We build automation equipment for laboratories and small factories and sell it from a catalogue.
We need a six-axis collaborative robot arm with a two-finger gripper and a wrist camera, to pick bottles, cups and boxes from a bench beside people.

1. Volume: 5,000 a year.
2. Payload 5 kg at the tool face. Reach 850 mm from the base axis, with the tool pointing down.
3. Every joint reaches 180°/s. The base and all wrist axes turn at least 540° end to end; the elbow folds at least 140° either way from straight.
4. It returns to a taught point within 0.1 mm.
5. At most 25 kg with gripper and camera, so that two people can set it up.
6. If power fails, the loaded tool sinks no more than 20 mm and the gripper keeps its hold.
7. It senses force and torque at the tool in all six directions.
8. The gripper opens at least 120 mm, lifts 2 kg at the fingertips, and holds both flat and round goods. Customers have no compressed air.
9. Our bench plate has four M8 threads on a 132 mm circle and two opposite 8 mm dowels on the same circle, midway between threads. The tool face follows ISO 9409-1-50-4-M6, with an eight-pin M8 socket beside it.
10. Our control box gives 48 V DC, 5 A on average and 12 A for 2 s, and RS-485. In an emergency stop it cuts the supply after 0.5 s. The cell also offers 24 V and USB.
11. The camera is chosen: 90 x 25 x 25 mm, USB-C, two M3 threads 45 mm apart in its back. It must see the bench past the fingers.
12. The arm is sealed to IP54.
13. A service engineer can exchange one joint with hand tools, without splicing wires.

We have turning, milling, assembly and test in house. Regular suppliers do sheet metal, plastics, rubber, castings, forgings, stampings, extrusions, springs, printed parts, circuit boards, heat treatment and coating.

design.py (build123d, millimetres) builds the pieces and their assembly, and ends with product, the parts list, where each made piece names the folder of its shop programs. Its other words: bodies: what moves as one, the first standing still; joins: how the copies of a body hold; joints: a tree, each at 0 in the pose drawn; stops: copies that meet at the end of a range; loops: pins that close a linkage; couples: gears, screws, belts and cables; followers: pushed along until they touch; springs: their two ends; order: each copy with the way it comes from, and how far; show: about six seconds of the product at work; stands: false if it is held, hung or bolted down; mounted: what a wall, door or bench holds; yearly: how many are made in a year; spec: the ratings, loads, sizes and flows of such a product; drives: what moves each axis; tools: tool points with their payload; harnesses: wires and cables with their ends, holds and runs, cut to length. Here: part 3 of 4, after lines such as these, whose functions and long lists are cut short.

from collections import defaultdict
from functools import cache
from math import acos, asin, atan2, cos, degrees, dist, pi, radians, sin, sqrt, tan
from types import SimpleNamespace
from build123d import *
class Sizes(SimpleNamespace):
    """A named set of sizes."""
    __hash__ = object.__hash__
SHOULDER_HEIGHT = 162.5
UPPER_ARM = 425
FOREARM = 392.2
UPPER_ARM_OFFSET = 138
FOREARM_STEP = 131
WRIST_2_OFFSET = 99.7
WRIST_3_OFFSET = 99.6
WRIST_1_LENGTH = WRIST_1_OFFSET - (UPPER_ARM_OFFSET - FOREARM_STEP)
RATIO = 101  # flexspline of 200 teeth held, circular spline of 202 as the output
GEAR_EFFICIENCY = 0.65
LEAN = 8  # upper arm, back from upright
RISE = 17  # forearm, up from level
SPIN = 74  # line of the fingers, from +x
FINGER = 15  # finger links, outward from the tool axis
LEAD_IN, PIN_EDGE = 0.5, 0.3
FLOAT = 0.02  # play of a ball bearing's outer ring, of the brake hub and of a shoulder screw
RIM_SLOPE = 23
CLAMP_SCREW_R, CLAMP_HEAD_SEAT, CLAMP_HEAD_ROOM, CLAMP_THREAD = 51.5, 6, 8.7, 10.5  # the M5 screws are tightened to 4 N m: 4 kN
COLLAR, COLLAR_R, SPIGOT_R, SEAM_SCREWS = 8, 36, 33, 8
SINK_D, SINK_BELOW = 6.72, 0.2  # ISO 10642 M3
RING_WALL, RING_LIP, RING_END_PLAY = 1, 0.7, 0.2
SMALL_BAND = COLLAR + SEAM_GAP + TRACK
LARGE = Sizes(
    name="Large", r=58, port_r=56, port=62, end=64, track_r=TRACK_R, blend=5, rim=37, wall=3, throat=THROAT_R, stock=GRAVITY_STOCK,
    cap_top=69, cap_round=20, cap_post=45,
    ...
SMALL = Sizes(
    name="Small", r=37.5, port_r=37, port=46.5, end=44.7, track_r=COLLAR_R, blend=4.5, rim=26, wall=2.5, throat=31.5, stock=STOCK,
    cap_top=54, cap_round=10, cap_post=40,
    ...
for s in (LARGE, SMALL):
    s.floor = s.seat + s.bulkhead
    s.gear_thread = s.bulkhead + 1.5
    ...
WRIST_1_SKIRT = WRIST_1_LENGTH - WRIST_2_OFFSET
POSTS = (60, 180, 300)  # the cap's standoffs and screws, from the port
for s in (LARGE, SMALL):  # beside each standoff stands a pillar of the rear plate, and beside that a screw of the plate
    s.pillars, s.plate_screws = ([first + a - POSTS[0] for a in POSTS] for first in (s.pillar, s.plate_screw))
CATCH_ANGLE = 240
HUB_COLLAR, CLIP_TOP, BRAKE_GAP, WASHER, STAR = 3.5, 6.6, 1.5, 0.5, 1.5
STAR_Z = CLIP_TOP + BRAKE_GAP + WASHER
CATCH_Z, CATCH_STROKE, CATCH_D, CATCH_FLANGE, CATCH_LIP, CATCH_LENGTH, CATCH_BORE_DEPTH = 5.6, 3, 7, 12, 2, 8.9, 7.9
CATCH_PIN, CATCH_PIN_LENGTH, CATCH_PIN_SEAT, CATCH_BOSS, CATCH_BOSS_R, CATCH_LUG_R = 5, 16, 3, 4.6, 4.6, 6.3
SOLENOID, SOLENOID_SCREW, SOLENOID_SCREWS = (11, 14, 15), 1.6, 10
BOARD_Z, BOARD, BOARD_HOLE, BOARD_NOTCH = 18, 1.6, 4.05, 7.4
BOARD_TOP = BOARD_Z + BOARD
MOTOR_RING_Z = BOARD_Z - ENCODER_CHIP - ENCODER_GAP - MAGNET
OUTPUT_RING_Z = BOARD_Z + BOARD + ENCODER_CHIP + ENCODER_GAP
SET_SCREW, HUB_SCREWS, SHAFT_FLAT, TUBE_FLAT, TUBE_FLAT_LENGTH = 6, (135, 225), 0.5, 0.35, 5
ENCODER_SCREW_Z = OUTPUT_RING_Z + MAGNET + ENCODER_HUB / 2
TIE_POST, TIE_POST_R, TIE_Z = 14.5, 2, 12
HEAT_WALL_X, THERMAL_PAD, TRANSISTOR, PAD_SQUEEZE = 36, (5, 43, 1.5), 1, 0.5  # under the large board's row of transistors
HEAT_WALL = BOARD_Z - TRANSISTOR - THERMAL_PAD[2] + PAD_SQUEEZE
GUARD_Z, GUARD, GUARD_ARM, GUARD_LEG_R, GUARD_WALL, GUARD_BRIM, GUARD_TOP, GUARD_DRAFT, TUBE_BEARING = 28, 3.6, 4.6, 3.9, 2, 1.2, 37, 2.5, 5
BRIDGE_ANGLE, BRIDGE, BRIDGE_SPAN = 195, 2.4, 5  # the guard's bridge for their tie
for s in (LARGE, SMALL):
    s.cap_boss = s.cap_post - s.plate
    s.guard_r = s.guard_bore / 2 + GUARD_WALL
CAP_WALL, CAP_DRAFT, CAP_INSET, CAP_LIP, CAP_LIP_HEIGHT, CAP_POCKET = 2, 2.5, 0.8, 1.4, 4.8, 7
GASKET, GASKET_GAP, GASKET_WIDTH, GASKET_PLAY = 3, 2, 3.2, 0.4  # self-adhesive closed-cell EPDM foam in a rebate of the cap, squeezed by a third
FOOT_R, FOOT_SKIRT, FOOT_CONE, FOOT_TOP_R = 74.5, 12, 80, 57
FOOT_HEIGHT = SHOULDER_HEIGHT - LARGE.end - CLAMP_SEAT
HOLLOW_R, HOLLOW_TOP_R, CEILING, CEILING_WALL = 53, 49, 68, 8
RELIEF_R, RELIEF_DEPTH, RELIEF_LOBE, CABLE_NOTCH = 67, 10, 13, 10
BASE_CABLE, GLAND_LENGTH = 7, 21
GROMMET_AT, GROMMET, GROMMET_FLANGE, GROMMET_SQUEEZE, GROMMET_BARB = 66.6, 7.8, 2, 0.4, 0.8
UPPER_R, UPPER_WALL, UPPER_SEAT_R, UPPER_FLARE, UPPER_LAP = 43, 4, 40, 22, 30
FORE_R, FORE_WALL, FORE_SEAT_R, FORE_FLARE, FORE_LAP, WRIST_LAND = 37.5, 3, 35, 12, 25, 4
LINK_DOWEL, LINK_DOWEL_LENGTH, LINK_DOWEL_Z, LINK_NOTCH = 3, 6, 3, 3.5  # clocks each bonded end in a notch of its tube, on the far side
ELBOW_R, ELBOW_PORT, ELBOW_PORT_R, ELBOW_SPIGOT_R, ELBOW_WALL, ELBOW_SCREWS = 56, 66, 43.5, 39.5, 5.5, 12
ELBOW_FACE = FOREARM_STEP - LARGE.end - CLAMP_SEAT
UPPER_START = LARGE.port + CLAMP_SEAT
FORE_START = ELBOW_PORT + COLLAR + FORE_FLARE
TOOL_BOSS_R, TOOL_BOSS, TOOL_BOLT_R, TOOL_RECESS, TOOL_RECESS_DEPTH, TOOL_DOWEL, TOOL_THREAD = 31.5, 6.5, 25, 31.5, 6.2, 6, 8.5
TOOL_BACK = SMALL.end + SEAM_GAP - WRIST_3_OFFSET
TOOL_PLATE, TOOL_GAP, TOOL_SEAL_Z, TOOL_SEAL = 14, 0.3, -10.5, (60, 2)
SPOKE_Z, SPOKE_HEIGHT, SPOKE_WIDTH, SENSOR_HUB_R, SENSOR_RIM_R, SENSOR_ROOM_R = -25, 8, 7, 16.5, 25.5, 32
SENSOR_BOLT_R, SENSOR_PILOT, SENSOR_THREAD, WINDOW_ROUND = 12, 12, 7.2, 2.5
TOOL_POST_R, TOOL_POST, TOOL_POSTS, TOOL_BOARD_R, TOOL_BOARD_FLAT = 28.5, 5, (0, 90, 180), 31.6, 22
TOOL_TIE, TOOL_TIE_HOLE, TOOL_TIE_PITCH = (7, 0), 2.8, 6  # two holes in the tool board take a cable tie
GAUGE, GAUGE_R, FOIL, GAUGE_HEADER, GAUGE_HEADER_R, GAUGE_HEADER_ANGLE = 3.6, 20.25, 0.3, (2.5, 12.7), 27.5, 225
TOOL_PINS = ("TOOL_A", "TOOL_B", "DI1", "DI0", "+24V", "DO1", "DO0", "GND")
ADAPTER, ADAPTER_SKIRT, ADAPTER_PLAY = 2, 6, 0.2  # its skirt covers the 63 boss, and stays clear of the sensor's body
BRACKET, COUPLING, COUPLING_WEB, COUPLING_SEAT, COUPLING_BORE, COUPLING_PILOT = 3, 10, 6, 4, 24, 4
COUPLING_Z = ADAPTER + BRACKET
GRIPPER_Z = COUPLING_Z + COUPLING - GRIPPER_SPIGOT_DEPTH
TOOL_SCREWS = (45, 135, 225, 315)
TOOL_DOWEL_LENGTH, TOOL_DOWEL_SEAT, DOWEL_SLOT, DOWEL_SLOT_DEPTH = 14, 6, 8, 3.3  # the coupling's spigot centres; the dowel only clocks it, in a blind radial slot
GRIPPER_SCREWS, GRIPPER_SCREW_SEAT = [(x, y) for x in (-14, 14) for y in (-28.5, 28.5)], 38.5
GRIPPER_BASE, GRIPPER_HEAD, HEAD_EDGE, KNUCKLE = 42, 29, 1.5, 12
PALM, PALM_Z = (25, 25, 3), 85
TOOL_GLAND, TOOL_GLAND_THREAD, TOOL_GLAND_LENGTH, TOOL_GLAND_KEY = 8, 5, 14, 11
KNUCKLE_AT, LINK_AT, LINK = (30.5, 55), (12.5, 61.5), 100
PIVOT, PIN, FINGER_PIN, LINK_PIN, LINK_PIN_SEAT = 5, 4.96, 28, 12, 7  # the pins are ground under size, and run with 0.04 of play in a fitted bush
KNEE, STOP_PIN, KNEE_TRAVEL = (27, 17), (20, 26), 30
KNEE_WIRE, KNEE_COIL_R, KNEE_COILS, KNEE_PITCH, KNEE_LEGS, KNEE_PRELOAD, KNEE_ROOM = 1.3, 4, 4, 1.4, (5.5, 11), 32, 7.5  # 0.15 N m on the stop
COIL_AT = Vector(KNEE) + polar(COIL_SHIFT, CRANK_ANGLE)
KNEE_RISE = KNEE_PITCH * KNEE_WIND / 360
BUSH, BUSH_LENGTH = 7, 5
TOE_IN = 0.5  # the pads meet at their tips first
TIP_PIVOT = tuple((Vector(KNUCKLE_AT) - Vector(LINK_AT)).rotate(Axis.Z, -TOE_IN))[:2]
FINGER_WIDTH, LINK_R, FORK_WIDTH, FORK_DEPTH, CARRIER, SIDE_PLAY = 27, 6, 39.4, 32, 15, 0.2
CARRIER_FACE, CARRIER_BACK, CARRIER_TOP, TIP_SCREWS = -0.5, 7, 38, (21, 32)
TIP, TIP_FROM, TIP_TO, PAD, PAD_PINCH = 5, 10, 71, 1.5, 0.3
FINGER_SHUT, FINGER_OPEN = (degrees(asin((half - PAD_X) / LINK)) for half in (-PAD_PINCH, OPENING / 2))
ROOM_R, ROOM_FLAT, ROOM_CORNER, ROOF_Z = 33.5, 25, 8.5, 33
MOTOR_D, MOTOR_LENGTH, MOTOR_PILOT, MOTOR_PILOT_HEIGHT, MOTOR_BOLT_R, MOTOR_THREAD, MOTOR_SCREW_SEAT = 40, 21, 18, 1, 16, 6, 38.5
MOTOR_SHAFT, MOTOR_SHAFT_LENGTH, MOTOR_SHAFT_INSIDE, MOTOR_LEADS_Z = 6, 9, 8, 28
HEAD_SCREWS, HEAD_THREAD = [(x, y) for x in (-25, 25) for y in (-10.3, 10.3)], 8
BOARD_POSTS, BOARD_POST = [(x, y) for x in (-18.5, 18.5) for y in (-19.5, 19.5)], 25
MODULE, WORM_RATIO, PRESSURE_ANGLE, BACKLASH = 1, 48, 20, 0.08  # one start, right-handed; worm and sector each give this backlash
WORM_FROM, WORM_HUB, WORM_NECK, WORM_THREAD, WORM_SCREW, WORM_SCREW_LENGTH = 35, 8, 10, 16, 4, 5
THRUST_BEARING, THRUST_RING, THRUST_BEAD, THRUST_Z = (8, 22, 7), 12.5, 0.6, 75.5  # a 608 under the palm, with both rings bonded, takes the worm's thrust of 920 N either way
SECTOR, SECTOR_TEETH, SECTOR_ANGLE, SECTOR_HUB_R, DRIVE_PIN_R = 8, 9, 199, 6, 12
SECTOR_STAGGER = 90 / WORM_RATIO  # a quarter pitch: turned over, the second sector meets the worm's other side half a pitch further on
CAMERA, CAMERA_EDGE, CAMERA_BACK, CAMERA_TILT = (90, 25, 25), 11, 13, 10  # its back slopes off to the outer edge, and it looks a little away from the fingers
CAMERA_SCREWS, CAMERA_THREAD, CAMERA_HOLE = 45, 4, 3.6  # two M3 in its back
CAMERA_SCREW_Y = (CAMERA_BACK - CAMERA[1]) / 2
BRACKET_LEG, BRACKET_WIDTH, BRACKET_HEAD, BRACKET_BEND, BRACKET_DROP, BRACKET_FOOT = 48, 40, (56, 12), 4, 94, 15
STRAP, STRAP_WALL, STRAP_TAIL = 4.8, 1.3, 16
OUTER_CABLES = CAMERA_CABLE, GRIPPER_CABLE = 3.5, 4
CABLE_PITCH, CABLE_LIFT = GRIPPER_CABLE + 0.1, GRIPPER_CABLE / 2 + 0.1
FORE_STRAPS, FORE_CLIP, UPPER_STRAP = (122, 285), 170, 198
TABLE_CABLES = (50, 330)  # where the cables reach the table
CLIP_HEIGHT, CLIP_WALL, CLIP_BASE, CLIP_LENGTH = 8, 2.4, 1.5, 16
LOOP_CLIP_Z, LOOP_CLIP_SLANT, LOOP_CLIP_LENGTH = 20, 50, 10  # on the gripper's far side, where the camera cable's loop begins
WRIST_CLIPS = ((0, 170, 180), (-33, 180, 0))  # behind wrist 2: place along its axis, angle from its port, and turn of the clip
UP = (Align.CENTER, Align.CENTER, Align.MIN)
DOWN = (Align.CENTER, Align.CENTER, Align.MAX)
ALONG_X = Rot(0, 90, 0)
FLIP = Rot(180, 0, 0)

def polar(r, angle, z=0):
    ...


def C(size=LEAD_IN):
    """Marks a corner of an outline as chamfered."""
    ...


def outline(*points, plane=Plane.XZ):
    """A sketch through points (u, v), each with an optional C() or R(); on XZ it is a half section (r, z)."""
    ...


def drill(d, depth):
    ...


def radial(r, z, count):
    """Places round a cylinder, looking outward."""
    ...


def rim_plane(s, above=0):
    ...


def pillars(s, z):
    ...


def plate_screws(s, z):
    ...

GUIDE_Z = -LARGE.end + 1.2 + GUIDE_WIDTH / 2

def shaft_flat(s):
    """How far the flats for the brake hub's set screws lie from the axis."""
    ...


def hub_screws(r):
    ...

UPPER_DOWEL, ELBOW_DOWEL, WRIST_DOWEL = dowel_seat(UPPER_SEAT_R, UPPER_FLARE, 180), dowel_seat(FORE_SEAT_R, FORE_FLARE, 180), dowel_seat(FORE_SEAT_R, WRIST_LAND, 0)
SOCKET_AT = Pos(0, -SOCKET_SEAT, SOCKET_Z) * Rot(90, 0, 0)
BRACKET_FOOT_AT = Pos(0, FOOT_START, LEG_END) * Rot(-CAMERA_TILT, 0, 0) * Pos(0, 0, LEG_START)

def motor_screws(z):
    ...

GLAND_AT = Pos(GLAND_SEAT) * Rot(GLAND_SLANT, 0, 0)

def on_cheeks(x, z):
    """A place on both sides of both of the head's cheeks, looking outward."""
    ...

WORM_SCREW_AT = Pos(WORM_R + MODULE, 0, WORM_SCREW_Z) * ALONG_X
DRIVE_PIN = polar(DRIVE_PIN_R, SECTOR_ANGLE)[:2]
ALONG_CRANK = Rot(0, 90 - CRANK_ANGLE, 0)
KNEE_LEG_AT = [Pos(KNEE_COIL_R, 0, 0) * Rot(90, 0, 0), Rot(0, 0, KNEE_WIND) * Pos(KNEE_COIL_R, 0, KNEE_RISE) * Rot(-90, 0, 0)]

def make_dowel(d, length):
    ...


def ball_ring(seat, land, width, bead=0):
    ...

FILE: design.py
def make_tool_socket():
    """M8, eight pins, to IEC 61076-2-104."""
    with BuildPart() as socket:
        revolve(outline((0, -6), (4, -6), (4, 0), (5, 0), (5, 2), (4, 2), (4, 8, C()), (2.9, 8), (2.9, 3), (0, 3)))
        with Locations((0, 0, 3), *[polar(1.8, 360 * k / 7, 3) for k in range(7)]):
            Cylinder(0.3, 4, align=UP)
    return socket.part


def make_strain_gauges():
    """A foil with two shear half bridges on each spoke: on its back for Fx, Fy and Mz, on its flank for Fz, Mx and My. Its header stands on the stiff rim."""
    with BuildPart() as foil:
        with BuildSketch():
            Circle(TOOL_POST_R - 3.1)
            Circle(SENSOR_RIM_R - 2, mode=Mode.SUBTRACT)
            with PolarLocations(GAUGE_R - GAUGE / 2, 4):
                Rectangle(SPOKE_WIDTH, SPOKE_WIDTH, align=(Align.MIN, Align.CENTER))
            with PolarLocations(GAUGE_HEADER_R - GAUGE_HEADER[0] / 2, 1, GAUGE_HEADER_ANGLE):
                Rectangle(2 * GAUGE_HEADER[0], GAUGE_HEADER[1])
        extrude(amount=FOIL)
        with PolarLocations(GAUGE_R, 4):
            with Locations((0, (SPOKE_WIDTH + FOIL) / 2, FOIL)):
                Box(GAUGE, FOIL, SPOKE_HEIGHT - FOIL, align=DOWN)
        with Locations(Rot(0, 0, GAUGE_HEADER_ANGLE) * Pos(GAUGE_HEADER_R, 0, FOIL)):
            Box(*GAUGE_HEADER, TOOL_POST - FOIL, align=UP)
    return foil.part


def make_gripper_motor():
    """Its flange lies on z = 0."""
    r, shaft, pilot = MOTOR_D / 2, MOTOR_SHAFT / 2 + FLOAT, MOTOR_PILOT / 2
    with BuildPart() as motor:
        revolve(outline((0, -MOTOR_LENGTH), (r, -MOTOR_LENGTH, C(1)), (r, 0, C()), (pilot, 0), (pilot, MOTOR_PILOT_HEIGHT, C(0.3)), (shaft, MOTOR_PILOT_HEIGHT),
                        (shaft, -MOTOR_SHAFT_INSIDE - 0.1), (0, -MOTOR_SHAFT_INSIDE - 0.1)))
        with Locations(*motor_screws(0)):
            drill(3, MOTOR_THREAD)
    return motor.part


def make_gripper_motor_shaft():
    with BuildPart() as shaft:
        add(Pos(0, 0, -MOTOR_SHAFT_INSIDE) * make_dowel(MOTOR_SHAFT - FLOAT, MOTOR_SHAFT_INSIDE + MOTOR_SHAFT_LENGTH))
        with Locations((MOTOR_SHAFT / 2, 0, WORM_FROM - ROOF_Z)):
            Box(2 * SHAFT_FLAT, MOTOR_SHAFT, MOTOR_SHAFT_LENGTH, align=UP, mode=Mode.SUBTRACT)
    return shaft.part


def make_thrust_bearing_inner():
    return ball_ring(THRUST_BEARING[0] / 2, THRUST_RING / 2, THRUST_BEARING[2], THRUST_BEAD)


def make_thrust_bearing_outer():
    return ball_ring(THRUST_BEARING[1] / 2, THRUST_RING / 2 + 0.2, THRUST_BEARING[2], THRUST_BEAD)


def make_camera():
    """Its back lies on z = 0, and it looks along +z."""
    length, width, depth = CAMERA
    with BuildPart() as camera:
        with BuildSketch():
            RectangleRounded(length, width, 11)
        extrude(amount=depth)
        split(bisect_by=Plane((0, CAMERA_BACK - width / 2, 0), z_dir=(0, CAMERA_EDGE - depth, width - CAMERA_BACK)))
        fillet(camera.faces().sort_by(Axis.Z)[-1].edges(), 1.5)
        with BuildSketch(Plane.XY.offset(depth)):  # the front glass
            RectangleRounded(length - 5, width - 5, 8.5)
        extrude(amount=-0.3, mode=Mode.SUBTRACT)
        with Locations(*[(x, 0, depth) for x in (-32, -17, 11, 33)]):
            drill(9, 0.8)  # lenses and projector
        with Locations(*[Pos(x * CAMERA_SCREWS / 2, CAMERA_SCREW_Y, 0) * FLIP for x in (1, -1)]):
            drill(3, CAMERA_THREAD)
    return camera.part


def make_cable_strap(r, head):
    """A cable tie drawn tight round a tube, and round two cables that lie on it at +x."""
    with BuildPart() as strap:
        with BuildSketch():
            Circle(r + STRAP_WALL)
            with Locations((r, 0)):
                RectangleRounded(4 * CABLE_LIFT + 2 * STRAP_WALL, 4 * CABLE_LIFT + 2 * STRAP_WALL, GRIPPER_CABLE / 2 + STRAP_WALL)
                RectangleRounded(4 * CABLE_LIFT, 4 * CABLE_LIFT, GRIPPER_CABLE / 2, mode=Mode.SUBTRACT)
            with PolarLocations(r + 3, 1, head):
                Rectangle(5, 6)  # ratchet head
                Rectangle(STRAP_TAIL, STRAP_WALL, align=(Align.MIN, Align.CENTER))
            Circle(r, mode=Mode.SUBTRACT)
        extrude(amount=STRAP / 2, both=True)
    return strap.part


def make_cable_clip(r, cables, length, slant=0):
    """Stuck on a round body at +x; its cables run at a slant to the body's axis."""
    with BuildPart() as clip:
        with BuildSketch(Plane(Rot(-slant, 0, 0))):
            with Locations((r, 0)):
                RectangleRounded(2 * CLIP_HEIGHT, len(cables) * CABLE_PITCH + 2 * CLIP_WALL, 3)
            for k, d in enumerate(cables):
                with Locations((r + CLIP_BASE + CABLE_LIFT, (k - (len(cables) - 1) / 2) * CABLE_PITCH)):
                    Circle(d / 2 + 0.1, mode=Mode.SUBTRACT)
        extrude(amount=length / 2, both=True)
        Cylinder(r, 4 * length, rotation=(0, 0, 180), mode=Mode.SUBTRACT)
    return clip.part


# ======== Frames of the modules and links

def frame(origin, z, x):
    return Plane(origin, x_dir=x, z_dir=z).location


def point(at, x=0, y=0, z=0):
    return [round(v, 4) for v in (at * Pos(x, y, z)).position]


def way(at, x=0, y=0, z=1):
    return [round(v, 6) for v in ((at * Pos(x, y, z)).position - at.position).normalized()]


J1 = frame((0, 0, SHOULDER_HEIGHT), (0, 0, 1), (0, 1, 0))
J2 = frame((0, UPPER_ARM_OFFSET, SHOULDER_HEIGHT), (0, 1, 0), (0, 0, 1)) * Rot(0, 0, LEAN)
J3 = J2 * Pos(UPPER_ARM, 0, 0) * Rot(0, 0, 180)
ELBOW_TURN = 90 - LEAN + RISE
BEND = J3 * Pos(0, 0, -FOREARM_STEP) * Rot(0, 0, ELBOW_TURN)
J4 = BEND * frame((FOREARM, 0, 0), (0, 0, -1), (-1, 0, 0))
J5 = J4 * Rot(0, 0, RISE) * frame((0, 0, -WRIST_1_LENGTH), (1, 0, 0), (0, 0, 1))
J6 = J5 * Rot(0, 0, 90) * frame((0, 0, -WRIST_2_OFFSET), (-1, 0, 0), (0, 0, 1))
TOOL = J6 * Rot(0, 0, SPIN) * frame((0, 0, -WRIST_3_OFFSET), (0, 0, -1), (1, 0, 0)) * Rot(0, 0, 90)
MOUNT = TOOL * Rot(0, 0, 90)  # the fingers open along the line of dowel and socket
GRIPPER = MOUNT * Pos(0, 0, GRIPPER_Z)
TOOL_BOARD = TOOL * Pos(0, 0, SPOKE_Z - TOOL_POST) * FLIP

# ======== Copies, bodies, joints and order of assembly
# Screws and standoffs are precoated with threadlocker, which also seals the gear screws' holes; it is listed as no join

places, bodies = defaultdict(list), defaultdict(list, foot=[])
joins, joints, stops, couples, followers, drives, springs, loops, order = [], [], [], [], [], [], [], [], []


def put(piece, body, *spots):
    """Places copies of a piece on a body, and gives their names."""
    names = [f"{piece}-{len(places[piece]) + k + 1}" for k in range(len(spots))]
    places[piece] += spots
    bodies[body] += names
    return names


def step(copies, coming_from, travel):
    return {"put": copies, "from": coming_from, "travel": travel}


def join(how, some, other):
    joins.extend([copy, other[0], how] for copy in some)


def hinge(name, on, moves, at, **more):
    joints.append({"name": name, "type": "hinge", "on": on, "moves": moves, "at": point(at), "axis": way(at), **more})

def module(name, s, at, case, output, clocking, skirt=0, parent=None):
    """One joint: case and output are the links that carry its housing and its output flange."""
    size, kind = s.name, "Long" if skirt else s.name
    rotor, wheel, catch, armature = (f"{name} {body}" for body in ("rotor", "star", "catch", "plunger"))
    out, deck = at * Rot(0, 0, clocking), at * Pos(0, 0, s.deck)
    brake = deck * Rot(0, 0, CATCH_ANGLE) * Pos(s.catch_r, 0, 0)
    back, front = way(at), way(at, z=-1)
    z = lambda height, base=at: base * Pos(0, 0, height)
    on_posts = lambda height: [deck * Rot(0, 0, a) * Pos(s.post_r, 0, height) for a in POSTS]
    circle = lambda base, r, height, start: [base * Rot(0, 0, (k + start) * 360 / s.bolts) * Pos(r, 0, height) * FLIP for k in range(s.bolts)]

    shell = put(f"{kind} housing", case, at)
    seal = put(f"{size} shaft seal", case, z(s.seat))
    stack = put(f"{size} stator stack", case, z(s.stack_z))
    windings = put(f"{size} stator windings", case, z(s.stack_z))
    shaft = put(f"{size} motor shaft", rotor, at)
    magnets = put(f"{size} rotor", rotor, z(s.stack_z))
    outer = put(f"{size} roller bearing outer ring", case, at)
    flexspline = put(f"{size} flexspline", case, at)
    gear_seal = put(f"{size} roller bearing seal", case, z(s.ring_face + 3) * FLIP)
    inner = put(f"{size} roller bearing inner ring", output, out)
    spline = put(f"{size} circular spline", output, out)
    cam = put(f"{size} wave generator", rotor, at)
    gear_screws = put(f"{size} gear screw", case, *circle(at, s.bolt_r, s.ring_face, 0.5))
    flange = put(f"{kind} output flange", output, out)
    flange_screws = put(f"{size} flange screw", output, *circle(out, s.out_r, s.gear_face - s.out_grip, 0))
    tube = put(f"{size} cable tube", output, at)
    tube_seal = put(f"{size} tube seal", rotor, z(s.front_bearing + LEAD_IN))
    guide = put("Large wear ring", output, z(GUIDE_Z, out)) if s is LARGE else []
    front_outer = put(f"{size} shaft bearing outer ring", output, z(s.front_bearing))
    rear_outer = put(f"{size} shaft bearing outer ring", case, z(s.rear_bearing))
    inners = put(f"{size} shaft bearing inner ring", rotor, z(s.front_bearing), z(s.rear_bearing))
    preload = put(f"{size} bearing spring", case, z(s.rear_bearing + s.bearing_size[2]))
    plate = put(f"{size} rear plate", case, at)
    deck_screws = put("Plate screw", case, *[deck * Pos(spot) for spot in plate_screws(s, 0)])
    gap_pad = put("Thermal pad", case, deck * Pos(HEAT_WALL_X, 0, HEAT_WALL)) if s is LARGE else []
    pin = put("Catch pin", case, z(-CATCH_PIN_SEAT, brake))
    coil = put("Catch spring", case, brake)
    sleeve = put("Brake catch", catch, z(CATCH_Z, brake))
    hub = put(f"{size} brake hub", rotor, deck)
    hub_set_screws = put("Hub set screw", rotor, *[deck * spot for spot in hub_screws(shaft_flat(s) + SET_SCREW)])
    washers = put(f"{size} friction washer", rotor, z(STAR_Z + STAR, deck), z(STAR_Z - WASHER, deck))
    star = put(f"{size} brake star", wheel, z(STAR_Z, deck))
    pressure = put(f"{size} brake spring", rotor, z(CLIP_TOP, deck))
    clip = put(f"{size} circlip", rotor, z(CLIP_TOP - s.clip[0], deck))
    motor_ring = put(f"{size} motor encoder ring", rotor, z(MOTOR_RING_Z, deck))
    board = put(f"{size} drive board", case, z(BOARD_Z, deck))
    solenoid = put("Brake solenoid", case, z(BOARD_TOP, brake))
    plunger = put("Brake solenoid plunger", armature, z(BOARD_TOP, brake))
    solenoid_screws = put("Solenoid screw", case, *[brake * Pos(0, y * SOLENOID_SCREWS / 2, BOARD_Z) * FLIP for y in (1, -1)])
    output_ring = put(f"{size} output encoder ring", output, z(OUTPUT_RING_Z, deck))
    set_screw = put("Encoder set screw", output, deck * Pos(TUBE_FLAT - s.journal / 2 - SET_SCREW, 0, ENCODER_SCREW_Z) * Rot(0, -90, 0))
    guard = put(f"{size} encoder guard", case, deck)
    eye = put("Eye grommet", case, z(GUARD_TOP, deck))
    tube_outer = put(f"{size} tube bearing outer ring", case, z(GUARD_Z, deck))
    tube_inner = put(f"{size} tube bearing inner ring", output, z(GUARD_Z, deck))
    guard_screws = put("Guard screw", case, *[deck * Pos(spot) for spot in pillars(s, GUARD_Z + GUARD)])
    cap_posts = put("Long cap standoff" if s is LARGE else "Cap standoff", case, *on_posts(-s.plate))
    packing = put(f"{size} gasket", case, at * Pos(0, 0, GASKET_GAP / 2 / cos(radians(RIM_SLOPE))) * rim_plane(s, GASKET_GAP / 2 - GASKET).location)
    lid = put(f"{size} cap", case, at)
    lid_screws = put("Cap screw", case, *on_posts(s.cap_boss + CAP_WALL))

    join("press", seal, shell)
    join("glue", stack, shell)
    join("glue", magnets, shaft)
    join("glue", motor_ring, hub)
    join("press", cam + inners + tube_seal, shaft)
    join("glue", front_outer, flange)  # retaining compound, which holds when the flange is warm
    join("glue", flange, tube)  # it cures in the module, where the guard's bearing holds the tube's far end on the axis
    join("glue", tube_outer, guard)
    join("snap", eye, guard)
    join("glue", gap_pad, plate)  # both are self-adhesive
    join("glue", packing, lid)
    join("press", pin, plate)
    join("snap", clip, hub)

    if parent == output:
        hinge(name, output, case, at, range=[-360, 360])
    else:
        hinge(name, case, output, at, range=ELBOW_RANGE if name == "elbow" else WRIST_RANGE if s is SMALL else [-360, 360])
    hinge(f"{name} motor", case, rotor, at)
    hinge(f"{name} slip clutch", rotor, wheel, deck, holds_by=washers[1:] + star)
    for joint, moves in ((f"{name} brake", armature), (catch, catch)):
        joints.append({"name": joint, "type": "slide", "on": case, "moves": moves, "at": point(brake), "axis": back, "range": [0, CATCH_STROKE]})
    followers.append({"joint": catch, "between": sleeve + plunger, "toward": 1})
    couples.append({"follows": f"{name} motor", "drive": name, "ratio": -RATIO if parent == output else RATIO, "between": cam + spline, "unit": True})
    # The lesser of what the motor lifts all day and the gear's largest average torque. The gear's life is figured at 87 (small: 10) N m and 2000 rpm; it bears peaks of 204 (36).
    rated = min(int(s.motor_torque * RATIO * GEAR_EFFICIENCY), s.gear_average)
    drives.append({"joint": name, "by": stack + magnets, "rated": rated, "peak": s.peak, "speed": 180, "brake": True})
    drives.append({"joint": f"{name} brake", "by": solenoid + plunger, "rated": 1, "peak": 4, "speed": 100})
    springs.append({"copy": coil[0], "from": [case, point(brake)], "to": [catch, point(brake, z=CATCH_Z)]})

    # Shaft, rotor and rear plate go down together on three guide rods in the plate screws' threads, which keep the magnets off the stator.
    # Cam and front bearing are pressed on while the shaft's bare back end stands on the anvil, so no force passes through balls.
    order.extend([
        {"group": f"{name} plate", "steps": [{"put": plate}, step(pin, back, 20), *[step([pad], back, 10) for pad in gap_pad]]},
        {"group": f"{name} shaft", "steps": [{"put": shaft}, step(tube_seal, front, 10), step(magnets, back, 60), step(inners[1:] + rear_outer, back, 40),
                                             step(preload, back, 30), step([f"@{name} plate"], back, 40)]},
        {"group": f"{name} flange", "steps": [{"put": flange}, step(tube, back, 30), *[{"put": [g], "in_place": "opened"} for g in guide]]},
        {"group": f"{name} brake", "steps": [{"put": hub}, step(motor_ring, back, 10), *[step(c, front, 20) for c in (washers[:1], star, washers[1:], pressure, clip)]]},
        {"group": f"{name} board", "steps": [{"put": board}, step(solenoid + plunger, back, 20), step(solenoid_screws, front, 15)]},
        {"group": f"{name} cap", "steps": [{"put": lid}, step(packing, front, 10)]},
        {"group": f"{name} guard", "steps": [{"put": guard}, step(eye, back, 10), step(tube_outer + tube_inner, front, 20)]},
        {"group": name, "steps": [
            {"put": shell}, step(seal, front, 90), step(stack + windings, back, 100), step([f"@{name} shaft"], back, 150), step(deck_screws, back, 70),
            step(outer + inner + gear_seal + flexspline + spline + cam, front, 90), step(gear_screws, front, 90),
            step(inners[:1] + front_outer, front, 60), step([f"@{name} flange"], front, 170), step(flange_screws, front, 60),
            step(coil, back, 70), step(sleeve, back, 70), step([f"@{name} brake"], back, 70),
            *[step([copy], way(at, *polar(1, angle)), 10) for copy, angle in zip(hub_set_screws, HUB_SCREWS)],
            step([f"@{name} board"], back, 60), step(output_ring, back, 50), step([f"@{name} guard"], back, 50), step(guard_screws, back, 50),
            step(set_screw, way(at, -1, 0, 0), 8), step(cap_posts, back, 70)]}])
    closing = [step([f"@{name} cap"], back, 80), step(lid_screws, back, 30)]
    return Sizes(name=name, s=s, at=at, case=case, output=output, skirt=skirt, shell=shell, flange=flange, tube=tube, board=board, windings=windings,
                 plate=plate, guard=guard, last=cap_posts[-1], closing=closing)


def clamped(body, at, toothed, hollowed):
    """Steps that close a V-clamp connection whose joint plane is the XY plane of at, with the toothed piece on +z."""
    sides = [at, at * Rot(0, 0, 180)]
    halves = put("Clamp half", body, *sides)
    screws = put("Clamp screw", body, *[side * Pos(CLAMP_SCREW_R, CLAMP_HEAD_SEAT, 0) * Rot(-90, 0, 0) for side in sides])
    join("clamp", halves, toothed)
    join("clamp", halves, hollowed)
    return [*[step([copy], way(side, 0, 1, 0), 70) for copy, side in zip(halves + screws, sides * 2)], {"put": put("Large flat ring", body, at), "in_place": "opened"}]


def screwed(body, at, r=COLLAR_R, count=SEAM_SCREWS, rings=("Small wear ring", "Small flat ring"), band=SMALL_BAND):
    """Steps that close a spigot connection whose screws lie in the XY plane of at, with the collar's mouth on +z."""
    spots, middle = [at * spot for spot in radial(r - SINK_BELOW, 0, count)], at * Pos(0, 0, (band - COLLAR) / 2)
    return [*[step([copy], way(spot), 20) for copy, spot in zip(put("Seam screw", body, *spots), spots)], *[{"put": put(ring, body, middle), "in_place": "opened"} for ring in rings]]


def port(at, distance):
    return at * ALONG_X * Pos(0, 0, distance)


ELBOW_RANGE = [180 - ELBOW_TURN - 160, 180 - ELBOW_TURN + 160]  # the module turns +-360, but the arm folds onto itself 160 from straight
WRIST_RANGE = [-270, 270]  # held by the control, to spare the outer cables
base = module("base", LARGE, J1, "shoulder link", "foot", 0, parent="foot")
shoulder = module("shoulder", LARGE, J2, "upper arm", "shoulder link", -LEAN, parent="shoulder link")
elbow = module("elbow", LARGE, J3, "upper arm", "forearm", ELBOW_TURN)
wrist_1 = module("wrist 1", SMALL, J4, "forearm", "wrist 1 link", RISE, WRIST_1_SKIRT)
wrist_2 = module("wrist 2", SMALL, J5, "wrist 1 link", "wrist 2 link", 0)
wrist_3 = module("wrist 3", SMALL, J6, "wrist 2 link", "tool", SPIN)
modules = [base, shoulder, elbow, wrist_1, wrist_2, wrist_3]

# Foot
foot = put("Foot", "foot", Location())
grommet = put("Cable grommet", "foot", Pos(0, GROMMET_AT, RELIEF_DEPTH / 2) * Rot(-90, 0, 0))
join("snap", grommet, foot)
gland = put("Cable gland", "foot", Pos(0, 0, CEILING) * FLIP)

# Upper arm and forearm
upper_tube = put("Upper tube", "upper arm", port(J2, UPPER_START + UPPER_FLARE))
LINK_END_AT = [port(J2, UPPER_START), port(J3, UPPER_START), port(BEND, ELBOW_PORT + COLLAR), port(J4, SMALL.port + COLLAR)]
tube_flanges = put("Tube flange", "upper arm", *LINK_END_AT[:2])
bend = put("Elbow bend", "forearm", BEND)
fore_tube = put("Forearm tube", "forearm", port(BEND, FORE_START))
fore_ends = put("Forearm elbow end", "forearm", LINK_END_AT[2]) + put("Forearm wrist end", "forearm", LINK_END_AT[3])
under_skin = lambda wall: Pos(0, 0, wall - SINK_BELOW - LINK_DOWEL_LENGTH)
link_dowels = (put("Link dowel", "upper arm", *[at * UPPER_DOWEL * under_skin(UPPER_R - UPPER_SEAT_R) for at in LINK_END_AT[:2]])
               + put("Link dowel", "forearm", *[at * seat * under_skin(FORE_R - FORE_SEAT_R) for at, seat in zip(LINK_END_AT[2:], (ELBOW_DOWEL, WRIST_DOWEL))]))
for link_end, link_dowel, spot in zip(tube_flanges + fore_ends, link_dowels, places["Link dowel"]):
    join("press", [link_dowel], [link_end])
    order.append({"group": f"pinned {link_end}", "steps": [{"put": [link_end]}, step([link_dowel], way(spot), 10)]})
join("glue", tube_flanges, upper_tube)
join("glue", fore_ends, fore_tube)

# Tool end
sensor = put("Sensor body", "tool", TOOL)
tool_flange = put("Tool flange", "tool", TOOL)
tool_seal = put("Tool seal", "tool", TOOL * Pos(0, 0, TOOL_SEAL_Z))
spokes = TOOL * Pos(0, 0, SPOKE_Z) * FLIP
gauges = put("Strain gauges", "tool", spokes)
sensor_screws = put("Sensor screw", "tool", *[spokes * Pos(polar(SENSOR_BOLT_R, 60 * k)) for k in range(6)])
tool_posts = put("Tool board standoff", "tool", *[spokes * Rot(0, 0, -a) * Pos(TOOL_POST_R, 0, 0) for a in TOOL_POSTS])
tool_board = put("Tool board", "tool", TOOL_BOARD)
tool_board_screws = put("Tool board screw", "tool", *[TOOL_BOARD * Pos(polar(TOOL_POST_R, -a, BOARD)) for a in TOOL_POSTS])
tool_socket = put("Tool socket", "tool", TOOL * SOCKET_AT)
join("glue", gauges, sensor)
join("solder", gauges, tool_board)

# Gripper and camera
BRACKET_AT = MOUNT * Pos(0, 0, ADAPTER)
CAMERA_AT = BRACKET_AT * BRACKET_FOOT_AT * Pos(0, BRACKET_FOOT - CAMERA_SCREW_Y, 0)
WORM_AT = GRIPPER * Rot(0, 0, WORM_RATIO * (SECTOR_ANGLE + SECTOR_STAGGER - FINGER - 180))  # turned to mesh
roof = lambda x=0, y=0, z=0: GRIPPER * Pos(x, y, ROOF_Z + z)
adapter = put("Flange adapter", "tool", MOUNT)
dowel = put("Tool dowel", "tool", TOOL * Pos(0, -TOOL_BOLT_R, -TOOL_DOWEL_SEAT))
bracket = put("Camera bracket", "tool", BRACKET_AT)
coupling = put("Gripper coupling", "tool", MOUNT * Pos(0, 0, COUPLING_Z))
coupling_screws = put("Coupling screw", "tool", *[MOUNT * Pos(polar(TOOL_BOLT_R, a, COUPLING_Z + COUPLING_SEAT)) for a in TOOL_SCREWS])
camera = put("Camera", "tool", CAMERA_AT)
camera_screws = put("Camera screw", "tool", *[CAMERA_AT * Pos(x * CAMERA_SCREWS / 2, CAMERA_SCREW_Y, -BRACKET) * FLIP for x in (1, -1)])
gripper_base = put("Gripper base", "tool", GRIPPER)
gripper_screws = put("Gripper screw", "tool", *[GRIPPER * Pos(x, y, GRIPPER_SCREW_SEAT) for x, y in GRIPPER_SCREWS])
gripper_gland = put("Gripper gland", "tool", GRIPPER * GLAND_AT)
gripper_head = put("Gripper head", "tool", GRIPPER)
head_screws = put("Head screw", "tool", *[roof(*at) * FLIP for at in HEAD_SCREWS])
head_bushes = put("Pivot bush", "tool", *[GRIPPER * at * Pos(0, 0, KNUCKLE / 2 + 2 * SIDE_PLAY - GRIPPER_HEAD / 2) for at in on_cheeks(*KNUCKLE_AT)])
palm = put("Palm pad", "tool", GRIPPER * Pos(0, 0, PALM_Z))
gearmotor = put("Gripper motor", "tool", roof())
gearmotor_screws = put("Motor screw", "tool", *[GRIPPER * Pos(at) for at in motor_screws(MOTOR_SCREW_SEAT)])
gripper_posts = put("Gripper board standoff", "tool", *[roof(*at) * FLIP for at in BOARD_POSTS])
gripper_board = put("Gripper board", "tool", roof(z=-BOARD_POST) * FLIP)
gripper_board_screws = put("Gripper board screw", "tool", *[roof(*at, -BOARD_POST - BOARD) * FLIP for at in BOARD_POSTS])
thrust_outer = put("Worm bearing outer ring", "tool", GRIPPER * Pos(0, 0, THRUST_Z))
thrust_inner = put("Worm bearing inner ring", "gripper worm", GRIPPER * Pos(0, 0, THRUST_Z))
gearmotor_shaft = put("Gripper motor shaft", "gripper worm", WORM_AT * Pos(0, 0, ROOF_Z))
worm = put("Gripper worm", "gripper worm", WORM_AT)
worm_screw = put("Worm set screw", "gripper worm", WORM_AT * WORM_SCREW_AT)
join("press", head_bushes, gripper_head)
join("glue", thrust_outer + palm, gripper_head)
join("glue", thrust_inner, worm)


def finger(name, joint, side, way_up):
    """One finger, five bars of head, knuckle, outer link, tip carrier and inner link: its sector, which lies either way up, and the steps that fit it."""
    crank = side * Pos(KNUCKLE_AT[0], 0, KNUCKLE_AT[1]) * Rot(0, FINGER, 0)
    stay = side * Pos(LINK_AT[0], 0, LINK_AT[1]) * Rot(0, FINGER, 0)
    tip = stay * Pos(0, 0, LINK) * Rot(0, -FINGER - TOE_IN, 0)
    face = tip * frame((CARRIER_FACE, 0, 0), (-1, 0, 0), (0, -1, 0))
    wound = crank * frame((COIL_AT.X, -KNEE_RISE / 2, COIL_AT.Y), (0, 1, 0), (-KNEE[0], 0, -KNEE[1]))
    axis = lambda at, x=0, z=0, y=0: at * Pos(x, y, z) * Rot(-90, 0, 0)
    driver, outer, inner, end, knee = (f"{name} {part}" for part in ("knuckle", "outer link", "inner link", "tip", "knee"))
    across, back, onward = way(side, 0, 1, 0), way(side, 0, -1, 0), way(stay)
    knuckle = put("Gripper knuckle", driver, crank)
    sector = put("Worm sector", driver, crank * frame((0, 0, 0), (0, -way_up, 0), (DRIVE_PIN[0], 0, DRIVE_PIN[1])))
    drive_pin = put("Link pin", driver, axis(crank, *DRIVE_PIN, -LINK_PIN / 2))
    axle = put("Finger pin", driver, axis(crank, y=-FINGER_PIN / 2))
    spring = put("Knee spring", driver, wound)
    outer_link = put("Outer link", outer, crank)
    outer_pins = put("Finger pin", outer, *[axis(crank, x, z, -FINGER_PIN / 2) for x, z in (KNEE, STOP_PIN, (0, LINK))])
    inner_link = put("Inner link", inner, stay)
    inner_bushes = put("Pivot bush", inner, *[axis(stay, y=y) for y in (FORK_WIDTH / 2 - BUSH_LENGTH, -FORK_WIDTH / 2)])
    inner_pin = put("Finger pin", inner, axis(stay, 0, LINK, -FINGER_PIN / 2))
    stubs = put("Link pin", "tool", *[axis(stay * Rot(0, 0, a), y=GRIPPER_HEAD / 2 - LINK_PIN_SEAT) for a in (0, 180)])
    carrier = put("Tip carrier", end, tip)
    tip_bushes = put("Pivot bush", end, *[axis(tip, x, z, y) for y in (CARRIER / 2 - BUSH_LENGTH, -CARRIER / 2) for x, z in ((0, 0), TIP_PIVOT)])
    plate = put("Fingertip", end, face)
    pad = put("Finger pad", end, face * Pos(0, 0, TIP))
    screws = put("Fingertip screw", end, *[tip * Pos(CARRIER_BACK, 0, z) * ALONG_X for z in TIP_SCREWS])
    join("press", outer_pins, outer_link)
    join("press", inner_pin + inner_bushes, inner_link)
    join("press", tip_bushes, carrier)
    join("press", stubs, gripper_head)
    join("press", drive_pin + axle, knuckle)
    join("glue", pad, plate)
    hinge(joint, "tool", driver, axis(crank), **({"range": [round(a - FINGER, 2) for a in (FINGER_SHUT, FINGER_OPEN)]} if joint == "grip" else {}))
    hinge(knee, driver, outer, axis(crank, *KNEE), range=[0, KNEE_TRAVEL])
    hinge(inner, "tool", inner, axis(stay))
    hinge(end, outer, end, axis(crank, 0, LINK))
    loops.append({"between": [end, inner], "at": point(tip), "axis": across})
    stops.append({"joint": joint, "at": round(FINGER_OPEN - FINGER, 2), "between": knuckle + gripper_head})
    stops.extend({"joint": knee, "at": angle, "between": outer_pins[1:2] + knuckle} for angle in (0, KNEE_TRAVEL))
    followers.append({"joint": knee, "between": outer_pins[1:2] + knuckle, "toward": -1})
    short_leg, long_leg = (point(wound * at, z=length) for at, length in zip(KNEE_LEG_AT, KNEE_LEGS))
    springs.append({"copy": spring[0], "from": [driver, short_leg], "to": [outer, long_leg]})
    order.append({"group": inner, "steps": [{"put": inner_link}, step(inner_bushes[:1], across, 10), step(inner_bushes[1:], back, 10)]})
    order.append({"group": end, "steps": [{"put": carrier}, step(tip_bushes[:2], across, 10), step(tip_bushes[2:], back, 10),
                                          step(plate, way(face), 20), step(screws, way(face, z=-1), 20), step(pad, way(face), 20)]})
    order.append({"group": driver, "steps": [{"put": knuckle}, step(sector, way(crank * ALONG_CRANK, z=-1), 30), step(drive_pin, across, 20)]})
    return sector, [{"put": [f"@{driver}"], "path": [[round(v, 3) for v in (side * Pos(x, 0, z)).position - side.position] for x, z in ((3, 0), (4, 4), (40, 0))]}, step(axle, across, 40),
                    step(spring, way(wound, -1, 0, 0), 20), step(outer_link, way(crank, 1, 0, 1), 40), step(outer_pins[:2], across, 40), step([f"@{inner}"], onward, 50),
                    step(stubs[:1], across, 20), step(stubs[1:], back, 20), step([f"@{end}"], onward, 40), step(outer_pins[2:] + inner_pin, across, 40)]


near_sector, near_steps = finger("near", "grip", GRIPPER, 1)
far_sector, far_steps = finger("far", "far knuckle", GRIPPER * Rot(0, 0, 180), -1)
hinge("gripper motor", "tool", "gripper worm", roof())
couples += [{"follows": "gripper motor", "drive": "grip", "ratio": -WORM_RATIO, "between": worm + near_sector},
            {"follows": "far knuckle", "drive": "gripper motor", "ratio": -1 / WORM_RATIO, "between": far_sector + worm}]
drives.append({"joint": "grip", "by": gearmotor + gearmotor_shaft, "rated": 11, "peak": 22, "speed": 50,  # the worm gives 46%; the peak is 110 N on each of two 100 mm links
               "brake": True})  # no brake, but the worm locks itself

# Straps of the outer cables
STRAP_AT = [port(BEND, FORE_STRAPS[1]) * Rot(0, 0, 110), port(BEND, FORE_STRAPS[0]) * Rot(0, 0, 70), port(J2, UPPER_STRAP) * Rot(0, 0, 80)]
straps = put("Forearm strap", "forearm", *STRAP_AT[:2]) + put("Upper arm strap", "upper arm", STRAP_AT[2])
join("tie", straps[:2], fore_tube)
join("tie", straps[2:], upper_tube)
CLIP_AT = port(BEND, FORE_CLIP) * Rot(0, 0, 75)
cable_clip = put("Cable clip", "forearm", CLIP_AT)
join("glue", cable_clip, fore_tube)
LOOP_CLIP_AT = GRIPPER * Pos(0, 0, LOOP_CLIP_Z) * Rot(0, 0, 180)
loop_clip = put("Loop clip", "tool", LOOP_CLIP_AT)
join("glue", loop_clip, gripper_base)
WRIST_CLIP_AT = [J5 * Pos(0, 0, z) * Rot(0, 0, angle) * Rot(turn, 0, 0) for z, angle, turn in WRIST_CLIPS]
wrist_clips = put("Wrist clip", "wrist 1 link", *WRIST_CLIP_AT)
join("glue", wrist_clips, wrist_2.shell)

out_of = lambda at: way(at, 1, 0, 0)
into = lambda at: way(at, -1, 0, 0)
down, up = way(TOOL), way(TOOL, z=-1)
pinned = lambda link_end: [f"@pinned {link_end}"]
SEAM = SMALL.port + COLLAR / 2
order += [
    {"group": "upper tube", "steps": [{"put": upper_tube}, step(pinned(tube_flanges[0]), into(J2), 50), step(pinned(tube_flanges[1]), into(J3), 50)]},
    {"group": "forearm tube", "steps": [{"put": fore_tube}, step(pinned(fore_ends[0]), into(BEND), 50), step(pinned(fore_ends[1]), into(J4), 50)]},
    {"group": "tool plate", "steps": [{"put": tool_flange}, {"put": tool_seal, "in_place": "opened"}]},
    {"group": "tool end", "steps": [{"put": sensor}, step(gauges, up, 40), step(["@tool plate"], down, 30), step(sensor_screws, up, 50), step(tool_posts, up, 40),
                                    step(tool_board, up, 40), step(tool_board_screws, up, 40), step(tool_socket, way(TOOL * SOCKET_AT), 20)]},
    {"group": "camera", "steps": [{"put": bracket}, step(camera, way(CAMERA_AT), 20), step(camera_screws, way(CAMERA_AT, z=-1), 20)]},
    {"group": "coupling", "steps": [{"put": coupling}, step(dowel, up, 20), step(["@camera"], up, 30), step(adapter, up, 30)]},
    {"group": "worm", "steps": [{"put": gearmotor + gearmotor_shaft}, step(worm, down, 20), step(worm_screw, out_of(WORM_AT), 10)]},
    {"group": "gripper head", "steps": [{"put": gripper_head}, step(head_bushes[:2], way(GRIPPER, 0, 1, 0), 15), step(head_bushes[2:], way(GRIPPER, 0, -1, 0), 15),
                                        step(thrust_outer + thrust_inner, up, 50), step(palm, down, 10)]},
    {"group": "gripper", "steps": [{"put": gripper_base}, step(gripper_gland, way(GRIPPER * GLAND_AT), 20), step(["@worm"], up, 90), step(gearmotor_screws, down, 20),
                                   step(["@gripper head"], down, 50), step(head_screws, up, 50), step(gripper_posts, up, 40), step(gripper_board, up, 30),
                                   step(gripper_board_screws, up, 20), *near_steps, *far_steps]},
    {"put": foot}, step(grommet, [0, -1, 0], 20), step(gland, [0, 0, -1], 90),
    step(["@base"], [0, 0, 1], 40), *clamped("foot", Pos(0, 0, FOOT_HEIGHT), base.flange, foot),
    step(["@shoulder"], out_of(J1), 40), *clamped("shoulder link", port(J1, UPPER_START), shoulder.flange, base.shell),
    step(["@upper tube"], out_of(J2), 40), *clamped("upper arm", port(J2, UPPER_START), tube_flanges[:1], shoulder.shell),
    step(["@elbow"], into(J3), 40), *clamped("upper arm", port(J3, UPPER_START), tube_flanges[1:], elbow.shell),
    step(bend, way(J3, z=-1), 40), *clamped("forearm", BEND * Pos(0, 0, ELBOW_FACE), elbow.flange, bend),
    step(["@forearm tube"], out_of(BEND), 40),
    *screwed("forearm", port(BEND, ELBOW_PORT + COLLAR / 2), ELBOW_PORT_R - RING_WALL, ELBOW_SCREWS, ["Elbow flat ring"], COLLAR),
    step(["@wrist 1"], into(J4), 40), *screwed("forearm", port(J4, SEAM)),
    step(["@wrist 2"], into(J5), 40), *screwed("wrist 1 link", port(J5, SEAM)),
    step(["@wrist 3"], into(J6), 40), *screwed("wrist 2 link", port(J6, SEAM)),
    step(["@tool end"], down, 40), *screwed("tool", TOOL * Pos(0, 0, TOOL_BACK + COLLAR / 2) * FLIP),
    *[closing for m in modules for closing in m.closing],
    step(["@coupling"], down, 30), step(coupling_screws, down, 30),
    step(["@gripper"], down, 30), step(gripper_screws, down, 50), {"put": straps, "in_place": "tied"},
    step(cable_clip, out_of(CLIP_AT), 20), step(loop_clip, out_of(LOOP_CLIP_AT), 20), *[step([clip], out_of(at), 20) for clip, at in zip(wrist_clips, WRIST_CLIP_AT)],
]


# ======== Wiring
# Supply: 48 V from the control box through the base cable. The box limits it to 12 A, and trips when that lasts 2 s (AWG20 warms by 4 K) or the mean is over 5 A.
# The stop buttons act in the box, as a stop of category 1: the drives slow the arm, and after 0.5 s at the latest the box cuts the rail and shorts it through its brake
#   resistor. Turning motors then can't feed the solenoids: the drives go dead, and the catch springs set all six brakes.
# Each drive board makes 8 V for its gate drivers, 5 V for its encoders and 3.3 V for its logic, and hands 48 V and RS-485 on to the next, through the cable tubes.
# J1 and J2 are one rail: XT30 (15 A) and AWG20 on the large boards, Nano-Fit (6 A) and AWG22 on the small. Where the wires get thinner they leave by J7, behind a
#   slow fuse: 4 A at the elbow for the wrists, 1 A at wrist 3 for the tool board's AWG26 and JST PH (2 A).
# Motor: three leads to J5 (large 12 A, 15 A for a second, MR30; small 1.7 and 2.9 A, JST XH). Brake solenoid: J6, 42 mA. Both encoders and the thermistor sit on the board.
# Through each joint the two power wires and the twisted data pair lie loose side by side, and leave the tube through a grommet into a service loop. A full turn
#   twists them by 1500 to 2200 degrees a metre, two thirds at most of what such fine-stranded wires bear.
# Each bundle is tied at both ends, to an encoder guard's bridge or a rear plate's post, so that neither twist nor pull reaches a plug.
# The tool board makes 24 V, 0.6 A for the tool socket and 3.3 V for the strain gauges on J3.
# Gripper (24 V, 1 A, RS-485) and camera (USB, 5 V, 0.7 A) have their own cables from the cell, strapped to the outside.
#   One loop winds on over the turns of wrists 2 and 3; between two clips they turn back into a second, which does so for wrist 1; a third goes round the elbow.
#   From the upper arm they hang to the table, lie loose on it for metres, and pay out as base and shoulder turn.
# The gripper's board makes 3.3 V for its logic and the motor's Hall sensors, and sets the grip's force by the motor's current.

harnesses = []
FUSED = "+48V_FUSED"  # the net of J7, behind the board's fuse
PORT_PLUGS, TUBE_PLUGS, FUSED_PLUGS = ("J1", "J3"), ("J2", "J4"), ("J7", "J4")
SUPPLY = [("AWG20", 5), ("AWG20", 4.4), ("AWG20", 3.2), ("AWG22", 2), ("AWG22", 1.6), ("AWG22", 1.2), ("AWG26", 0.5)]  # into each module, then the tool
TRUNK_LENGTH = {"base": 210, "shoulder": 235, "elbow": 460, "wrist 1": 610, "wrist 2": 208, "wrist 3": 178, "tool": 166}  # of the bundle that feeds each
BRANCH_LENGTH = {LARGE: {"J1": 55, "J2": 54, "J3": 60, "J4": 46, "J5": 47, "J7": 36}, SMALL: {"J1": 43, "J2": 41, "J3": 55, "J4": 35, "J5": 50, "J7": 28}}
ARM_TIE, ARM_BRANCH, STATOR_LEAD = 26, {"J1": 33, "J3": 38}, 24
SERVICE_LOOP = ((1, 40, 1), (0.75, 80, 4.5), (0.25, 105, 4.5), (0, 0, -8))  # share of the bridge's radius, turn from it, height over the guard
BUNDLE_R = {LARGE: 2.1, SMALL: 1.4}
BASE_LEAD, BASE_STRIP, SOCKET_LEAD, TOOL_LEAD = 99, 20.5, 18, 16  # the base cable goes on for 6 m, to a plug at the box
GRIPPER_LEAD, GEARMOTOR_LEAD, GEARMOTOR_PINS = 33, 34, ("U", "V", "W", "GND", "+3V3", "H1", "H2", "H3")
TOOL_LOOP = 740
WRIST_LOOP, WRIST_TURN = 590, [-332, 172, 672]  # behind the wrist
WRIST_WAY = [(-349, 182, 733), (-341, 240, 750), (-325, 330, 735), (-290, 335, 705), (-272, 260, 695), (-258, 150, 715), (-250, 85, 715), (-236, 42, 708)]
FOREARM_RUNS, TABLE_DROP = (120, 49), 510


def socket_end(m, ref, **more):
    return {"board": m.board[0], "ref": ref, "keyed": "by their way: leads from the port reach only J1 and J3, those from the tube J2, J4 and J7", **more}


def way_from(m, ref):
    """From a socket toward the guard's bridge, or over the board's flat and down beside it."""
    (x, y), _ = m.s.sockets[ref]
    if ref in TUBE_PLUGS + FUSED_PLUGS:
        return [point(m.at, *(0.7 * Vector(x, y) + 0.3 * Vector(polar(m.s.bridge_r, BRIDGE_ANGLE)) + (0, 0, m.s.cap_top - (4.5 if ref == "J2" else 10))))]
    gap, post = m.s.board_flat + 4, m.s.tie_posts[ref == "J5"][1]
    return [point(m.at, (x + gap) / 2, (y + post) / 2, m.s.cap_top - 7), point(m.at, gap + 1, post, m.s.deck + BOARD_TOP + 3)]


def post_tie(m, k):
    """Tied on the bench, through the open port: the module goes to the arm with this bundle hanging out."""
    x, y = m.s.tie_posts[k]
    return {"tie": m.plate[0], "at": point(m.at, x + TIE_POST_R + BUNDLE_R[m.s], y, m.s.deck + TIE_Z), "along": way(m.at), "after": m.last}


def bridge_tie(m, **more):
    bridge = m.at * Rot(0, 0, BRIDGE_ANGLE)
    return {"tie": m.guard[0], "at": point(bridge, m.s.bridge_r, 0, m.s.deck + GUARD_Z + GUARD + BUNDLE_R[m.s]), "along": way(bridge, 0, 1, 0), **more}

def service_loop(m):
    """From the tie a good quarter round the guard's hub, in through the grommet and down the tube."""
    s = m.s
    return [*[point(m.at, *polar(share * s.bridge_r, BRIDGE_ANGLE + turn, s.deck + GUARD_TOP + rise)) for share, turn, rise in SERVICE_LOOP], point(m.at, z=s.tube_z + 6)]


def fork(harness, side, m, plugs, **plugging):
    """Ties one end of a bundle and parts it toward a module's power and data sockets; gives the bundle's way from the tie out of the module."""
    s, when = m.s, {key: value for key, value in plugging.items() if key == "after"}
    branch = lambda ref: [BRANCH_LENGTH[s][ref], *way_from(m, ref)]
    if plugs is not PORT_PLUGS:
        tie, out = bridge_tie(m, **when), service_loop(m)
    elif m is not elbow:
        tie, out = post_tie(m, 0), [point(m.at, s.port + 2)]
    else:  # this bundle comes with the shoulder, and is tied to the guard's arm once the port is shut
        arm, level = m.at * Rot(0, 0, s.pillars[2]), s.deck + GUARD_Z + GUARD + BUNDLE_R[s]
        tie, branch = {"tie": m.guard[0], "at": point(arm, ARM_TIE, 0, level), "along": out_of(arm)}, lambda ref: [ARM_BRANCH[ref]]
        out = [point(arm, s.guard_r + 4, 2, level), point(m.at, s.socket_r, -10, level), point(m.at, s.board_r - 2, -10, s.deck + BOARD_Z), point(m.at, s.port + 2)]
    harness["holds"][side] = tie
    for kind, ref in zip(("power", "data"), plugs):
        harness["ends"][f"{side} {kind}"] = socket_end(m, ref, **plugging)
        harness["runs"].append({"via": [f"{side} {kind}", *branch(ref), side], "cover": "twisted"})
    return out


def bundle(name, stage, laid, lower, upper):
    """48 V and RS-485 from one stage to the next; lower and upper are the four pins at each end."""
    plus = f"{FUSED}>+48V" if name in ("wrist 1", "tool") else "+48V"
    size, amps = SUPPLY[stage]
    cores = [(plus, f"{size} PTFE flex red", amps), ("GND", f"{size} PTFE flex black", amps), ("A", "AWG26 PTFE flex twisted white", 0.05), ("B", "AWG26 PTFE flex twisted blue", 0.05)]
    harnesses.append({"name": name, "after": laid, "ends": {}, "holds": {}, "runs": [], "wires": [[net, a, b, *rest] for (net, *rest), a, b in zip(cores, lower, upper)]})
    return harnesses[-1]


def power_pins(s, ref):
    """Plus and minus of a drive board's power socket; an XT30 has its minus on pin 1, at the chamfered end."""
    return (2, 1) if s is LARGE and ref not in FUSED_PLUGS else (1, 2)


def forked_pins(side, m, plugs):
    return [f"{side} {kind}.{k}" for kind, pins in (("power", power_pins(m.s, plugs[0])), ("data", (1, 2))) for k in pins]


END_PINS = [f"end.{k}" for k in (1, 2, 3, 4)]

for m in modules:
    leads = m.at * Pos(m.s.stator / 2 - m.s.stator_rim, 0, m.s.stack_z + m.s.stack + m.s.winding / 2)
    size, amps = ("AWG16", 12) if m.s is LARGE else ("AWG22", 1.7)
    tied = [*way_from(m, "J5"), "post", STATOR_LEAD] if m.s is SMALL else []  # the large motor's leads are short and stiff, and lie behind the heat wall
    harnesses.append({"name": f"{m.name} motor", "after": m.windings[0], "holds": {"post": post_tie(m, 1)} if tied else {},
                      "ends": {"board": socket_end(m, "J5", after=m.last), "stator": {"on": m.windings[0], "by": "lead", "at": point(leads), "out": out_of(leads), "row": way(leads, 0, 1, 0), "pitch": 2.2}},
                      "runs": [["board", BRANCH_LENGTH[m.s]["J5"], *tied, "stator"]],
                      "wires": [[net, f"board.{k + 1}", f"stator.{k + 1}", f"{size} PTFE {colour}", amps] for k, (net, colour) in enumerate(zip("UVW", ("brown", "black", "grey")))]})

for stage, (lower, upper) in enumerate(zip(modules, modules[1:]), 1):
    lower_end = ("lower", lower, PORT_PLUGS if lower in (base, shoulder) else FUSED_PLUGS if lower is elbow else TUBE_PLUGS)
    upper_end = ("upper", upper, TUBE_PLUGS if upper is shoulder else PORT_PLUGS)
    link = bundle(upper.name, stage, f"@{upper.name}", forked_pins(*lower_end), forked_pins(*upper_end))
    leaves, enters = fork(link, *lower_end), fork(link, *upper_end)
    turn = [point(BEND, 20, 0, 15), point(BEND, ELBOW_PORT)] if lower is elbow else []
    link["runs"].append({"via": ["lower", TRUNK_LENGTH[upper.name], *leaves, *turn, *enters[::-1], "upper"]} | ({"cover": "braid"} if upper in (elbow, wrist_1) else {}))

outlet = bundle("tool", 6, "@wrist 3", forked_pins("lower", wrist_3, FUSED_PLUGS), END_PINS)
outlet["ends"]["end"] = {"board": tool_board[0], "ref": "J1"}
outlet["holds"]["bridge"] = {"tie": tool_board[0], "at": point(TOOL_BOARD, *TOOL_TIE, BOARD + BUNDLE_R[SMALL]), "along": out_of(TOOL_BOARD)}
outlet["runs"].append(["lower", TRUNK_LENGTH["tool"], *fork(outlet, "lower", wrist_3, FUSED_PLUGS, after="@tool end"), "bridge", TOOL_LEAD, "end"])
harnesses.append({"name": "tool socket", "after": tool_socket[0], "runs": [["board", SOCKET_LEAD, "socket"]],
                  "ends": {"board": {"board": tool_board[0], "ref": "J2", "fitted_in_place": True},
                           "socket": {"on": tool_socket[0], "by": "lead", "at": point(TOOL * SOCKET_AT, z=-6), "out": way(TOOL * SOCKET_AT, z=-1),
                                      "pins": {str(k + 1): point(TOOL * SOCKET_AT, *polar(1.8 * (k < 7), 360 * k / 7, -6)) for k in range(8)}}},
                  "wires": [[net, f"board.{k + 1}", f"socket.{k + 1}", f"AWG26 PTFE {colour}", 0.6 if net in ("+24V", "GND") else 0.1]
                            for k, (net, colour) in enumerate(zip(TOOL_PINS, ("white", "brown", "green", "yellow", "grey", "pink", "blue", "red")))]})

inlet = bundle("base", 0, gland[0], END_PINS, forked_pins("upper", base, TUBE_PLUGS))
inlet["ends"] |= {"end": {"by": "strip", "at": [0, 0, CEILING + CEILING_WALL + 2], "along": [0, 0, 1]}, "box": {"by": "open", "at": [0, 2 * FOOT_R, RELIEF_DEPTH / 2], "out": [0, -1, 0]}}
inlet["holds"]["gland"] = {"by": gland[0], "at": [0, 0, CEILING - GLAND_LENGTH / 2], "along": [0, 0, 1]}
inlet["holds"]["grommet"] = {"by": grommet[0], "at": [0, FOOT_R - 5, RELIEF_DEPTH / 2], "along": [0, 1, 0]}
inlet["runs"].append(["box", FOOT_R + 5.5, "grommet", BASE_LEAD, "gland", BASE_STRIP, "end"])
inlet["runs"].append(["end", TRUNK_LENGTH["base"], *fork(inlet, "upper", base, TUBE_PLUGS, after="@base", fitted_in_place=True)[::-1], "upper"])
inlet["cables"] = [{"kind": "2x1 + 2x0.14 screened cable", "d": BASE_CABLE, "from": "box", "to": "end",
                    "cores": [["+48V", "1", "1", "red 1 mm2", 5], ["GND", "2", "2", "black 1 mm2", 5], ["A", "3", "3", "white 0.14 mm2", 0.05], ["B", "4", "4", "blue 0.14 mm2", 0.05]]}]


def outer_cable(name, end, side, tool_loop, turn, elbow_loop, cable, **near):
    """From the tool, under clips and straps, and down behind the shoulder to the table, from where it goes on to the cell; side is its place in each eye."""
    eye = lambda copy, at, r: {"by": copy, "at": point(at, r + CABLE_LIFT, side * CABLE_PITCH / 2), "along": way(at)}
    holds = {f"strap {k + 1}": eye(*strap) for k, strap in enumerate(zip(straps, STRAP_AT, (FORE_R, FORE_R, UPPER_R)))} | {"clip": eye(cable_clip[0], CLIP_AT, FORE_R + CLIP_BASE)}
    holds |= {f"wrist clip {k + 1}": eye(clip, at * Rot(-90, 0, 0), SMALL.r + CLIP_BASE) for k, (clip, at) in enumerate(zip(wrist_clips, WRIST_CLIP_AT))}
    onward = {"by": "open", "at": [TABLE_CABLES[0] - 5 * side, TABLE_CABLES[1], cable["d"] / 2], "out": [0, -1, 0]}
    wrist_loop = [WRIST_LOOP, *[[x - 2 * side, y, z - 2 * side] for x, y, z in WRIST_WAY]]
    harnesses.append({"name": name, "ends": {"unit": end, "cell": onward}, "holds": holds | near, "cables": [{"from": "unit", "to": "cell", **cable}],
                      "runs": [["unit", *tool_loop, "wrist clip 1", turn, WRIST_TURN, "wrist clip 2", *wrist_loop, "strap 1", FOREARM_RUNS[0], "clip", FOREARM_RUNS[1],
                                "strap 2", *elbow_loop, "strap 3", TABLE_DROP, "cell"]]})
    return harnesses[-1]


CABLE_ENTRY = GRIPPER * GLAND_AT
GRIPPER_CORES = [("+24V", "red", 1), ("GND", "black", 1), ("A", "white", 0.05), ("B", "green", 0.05)]
feed = outer_cable("gripper", {"by": "strip", "at": point(CABLE_ENTRY, z=-TOOL_GLAND_LENGTH / 2), "along": way(CABLE_ENTRY, z=-1), "body": "tool"}, 1,
                   [TOOL_GLAND_LENGTH, "gland", TOOL_LOOP, [-355, 128, 515], [-318, 165, 480], [-265, 255, 470], [-228, 330, 545], [-220, 350, 635], [-240, 305, 720],
                    [-302, 228, 770], [-314, 186, 730]], 74,
                   [505, [11, 20, 660], [90, 40, 639], [164, 70, 594], [205, 110, 533], [172, 135, 456], [96, 138, 399]],
                   {"kind": "4x0.14 screened robot cable, torsion-rated", "d": GRIPPER_CABLE,
                    "cores": [[net, str(k), str(k), colour, amps] for k, (net, colour, amps) in enumerate(GRIPPER_CORES, 1)]},
                   gland={"by": gripper_gland[0], "at": point(CABLE_ENTRY, z=TOOL_GLAND_LENGTH / 2), "along": way(CABLE_ENTRY), "after": gripper_board_screws[0]})
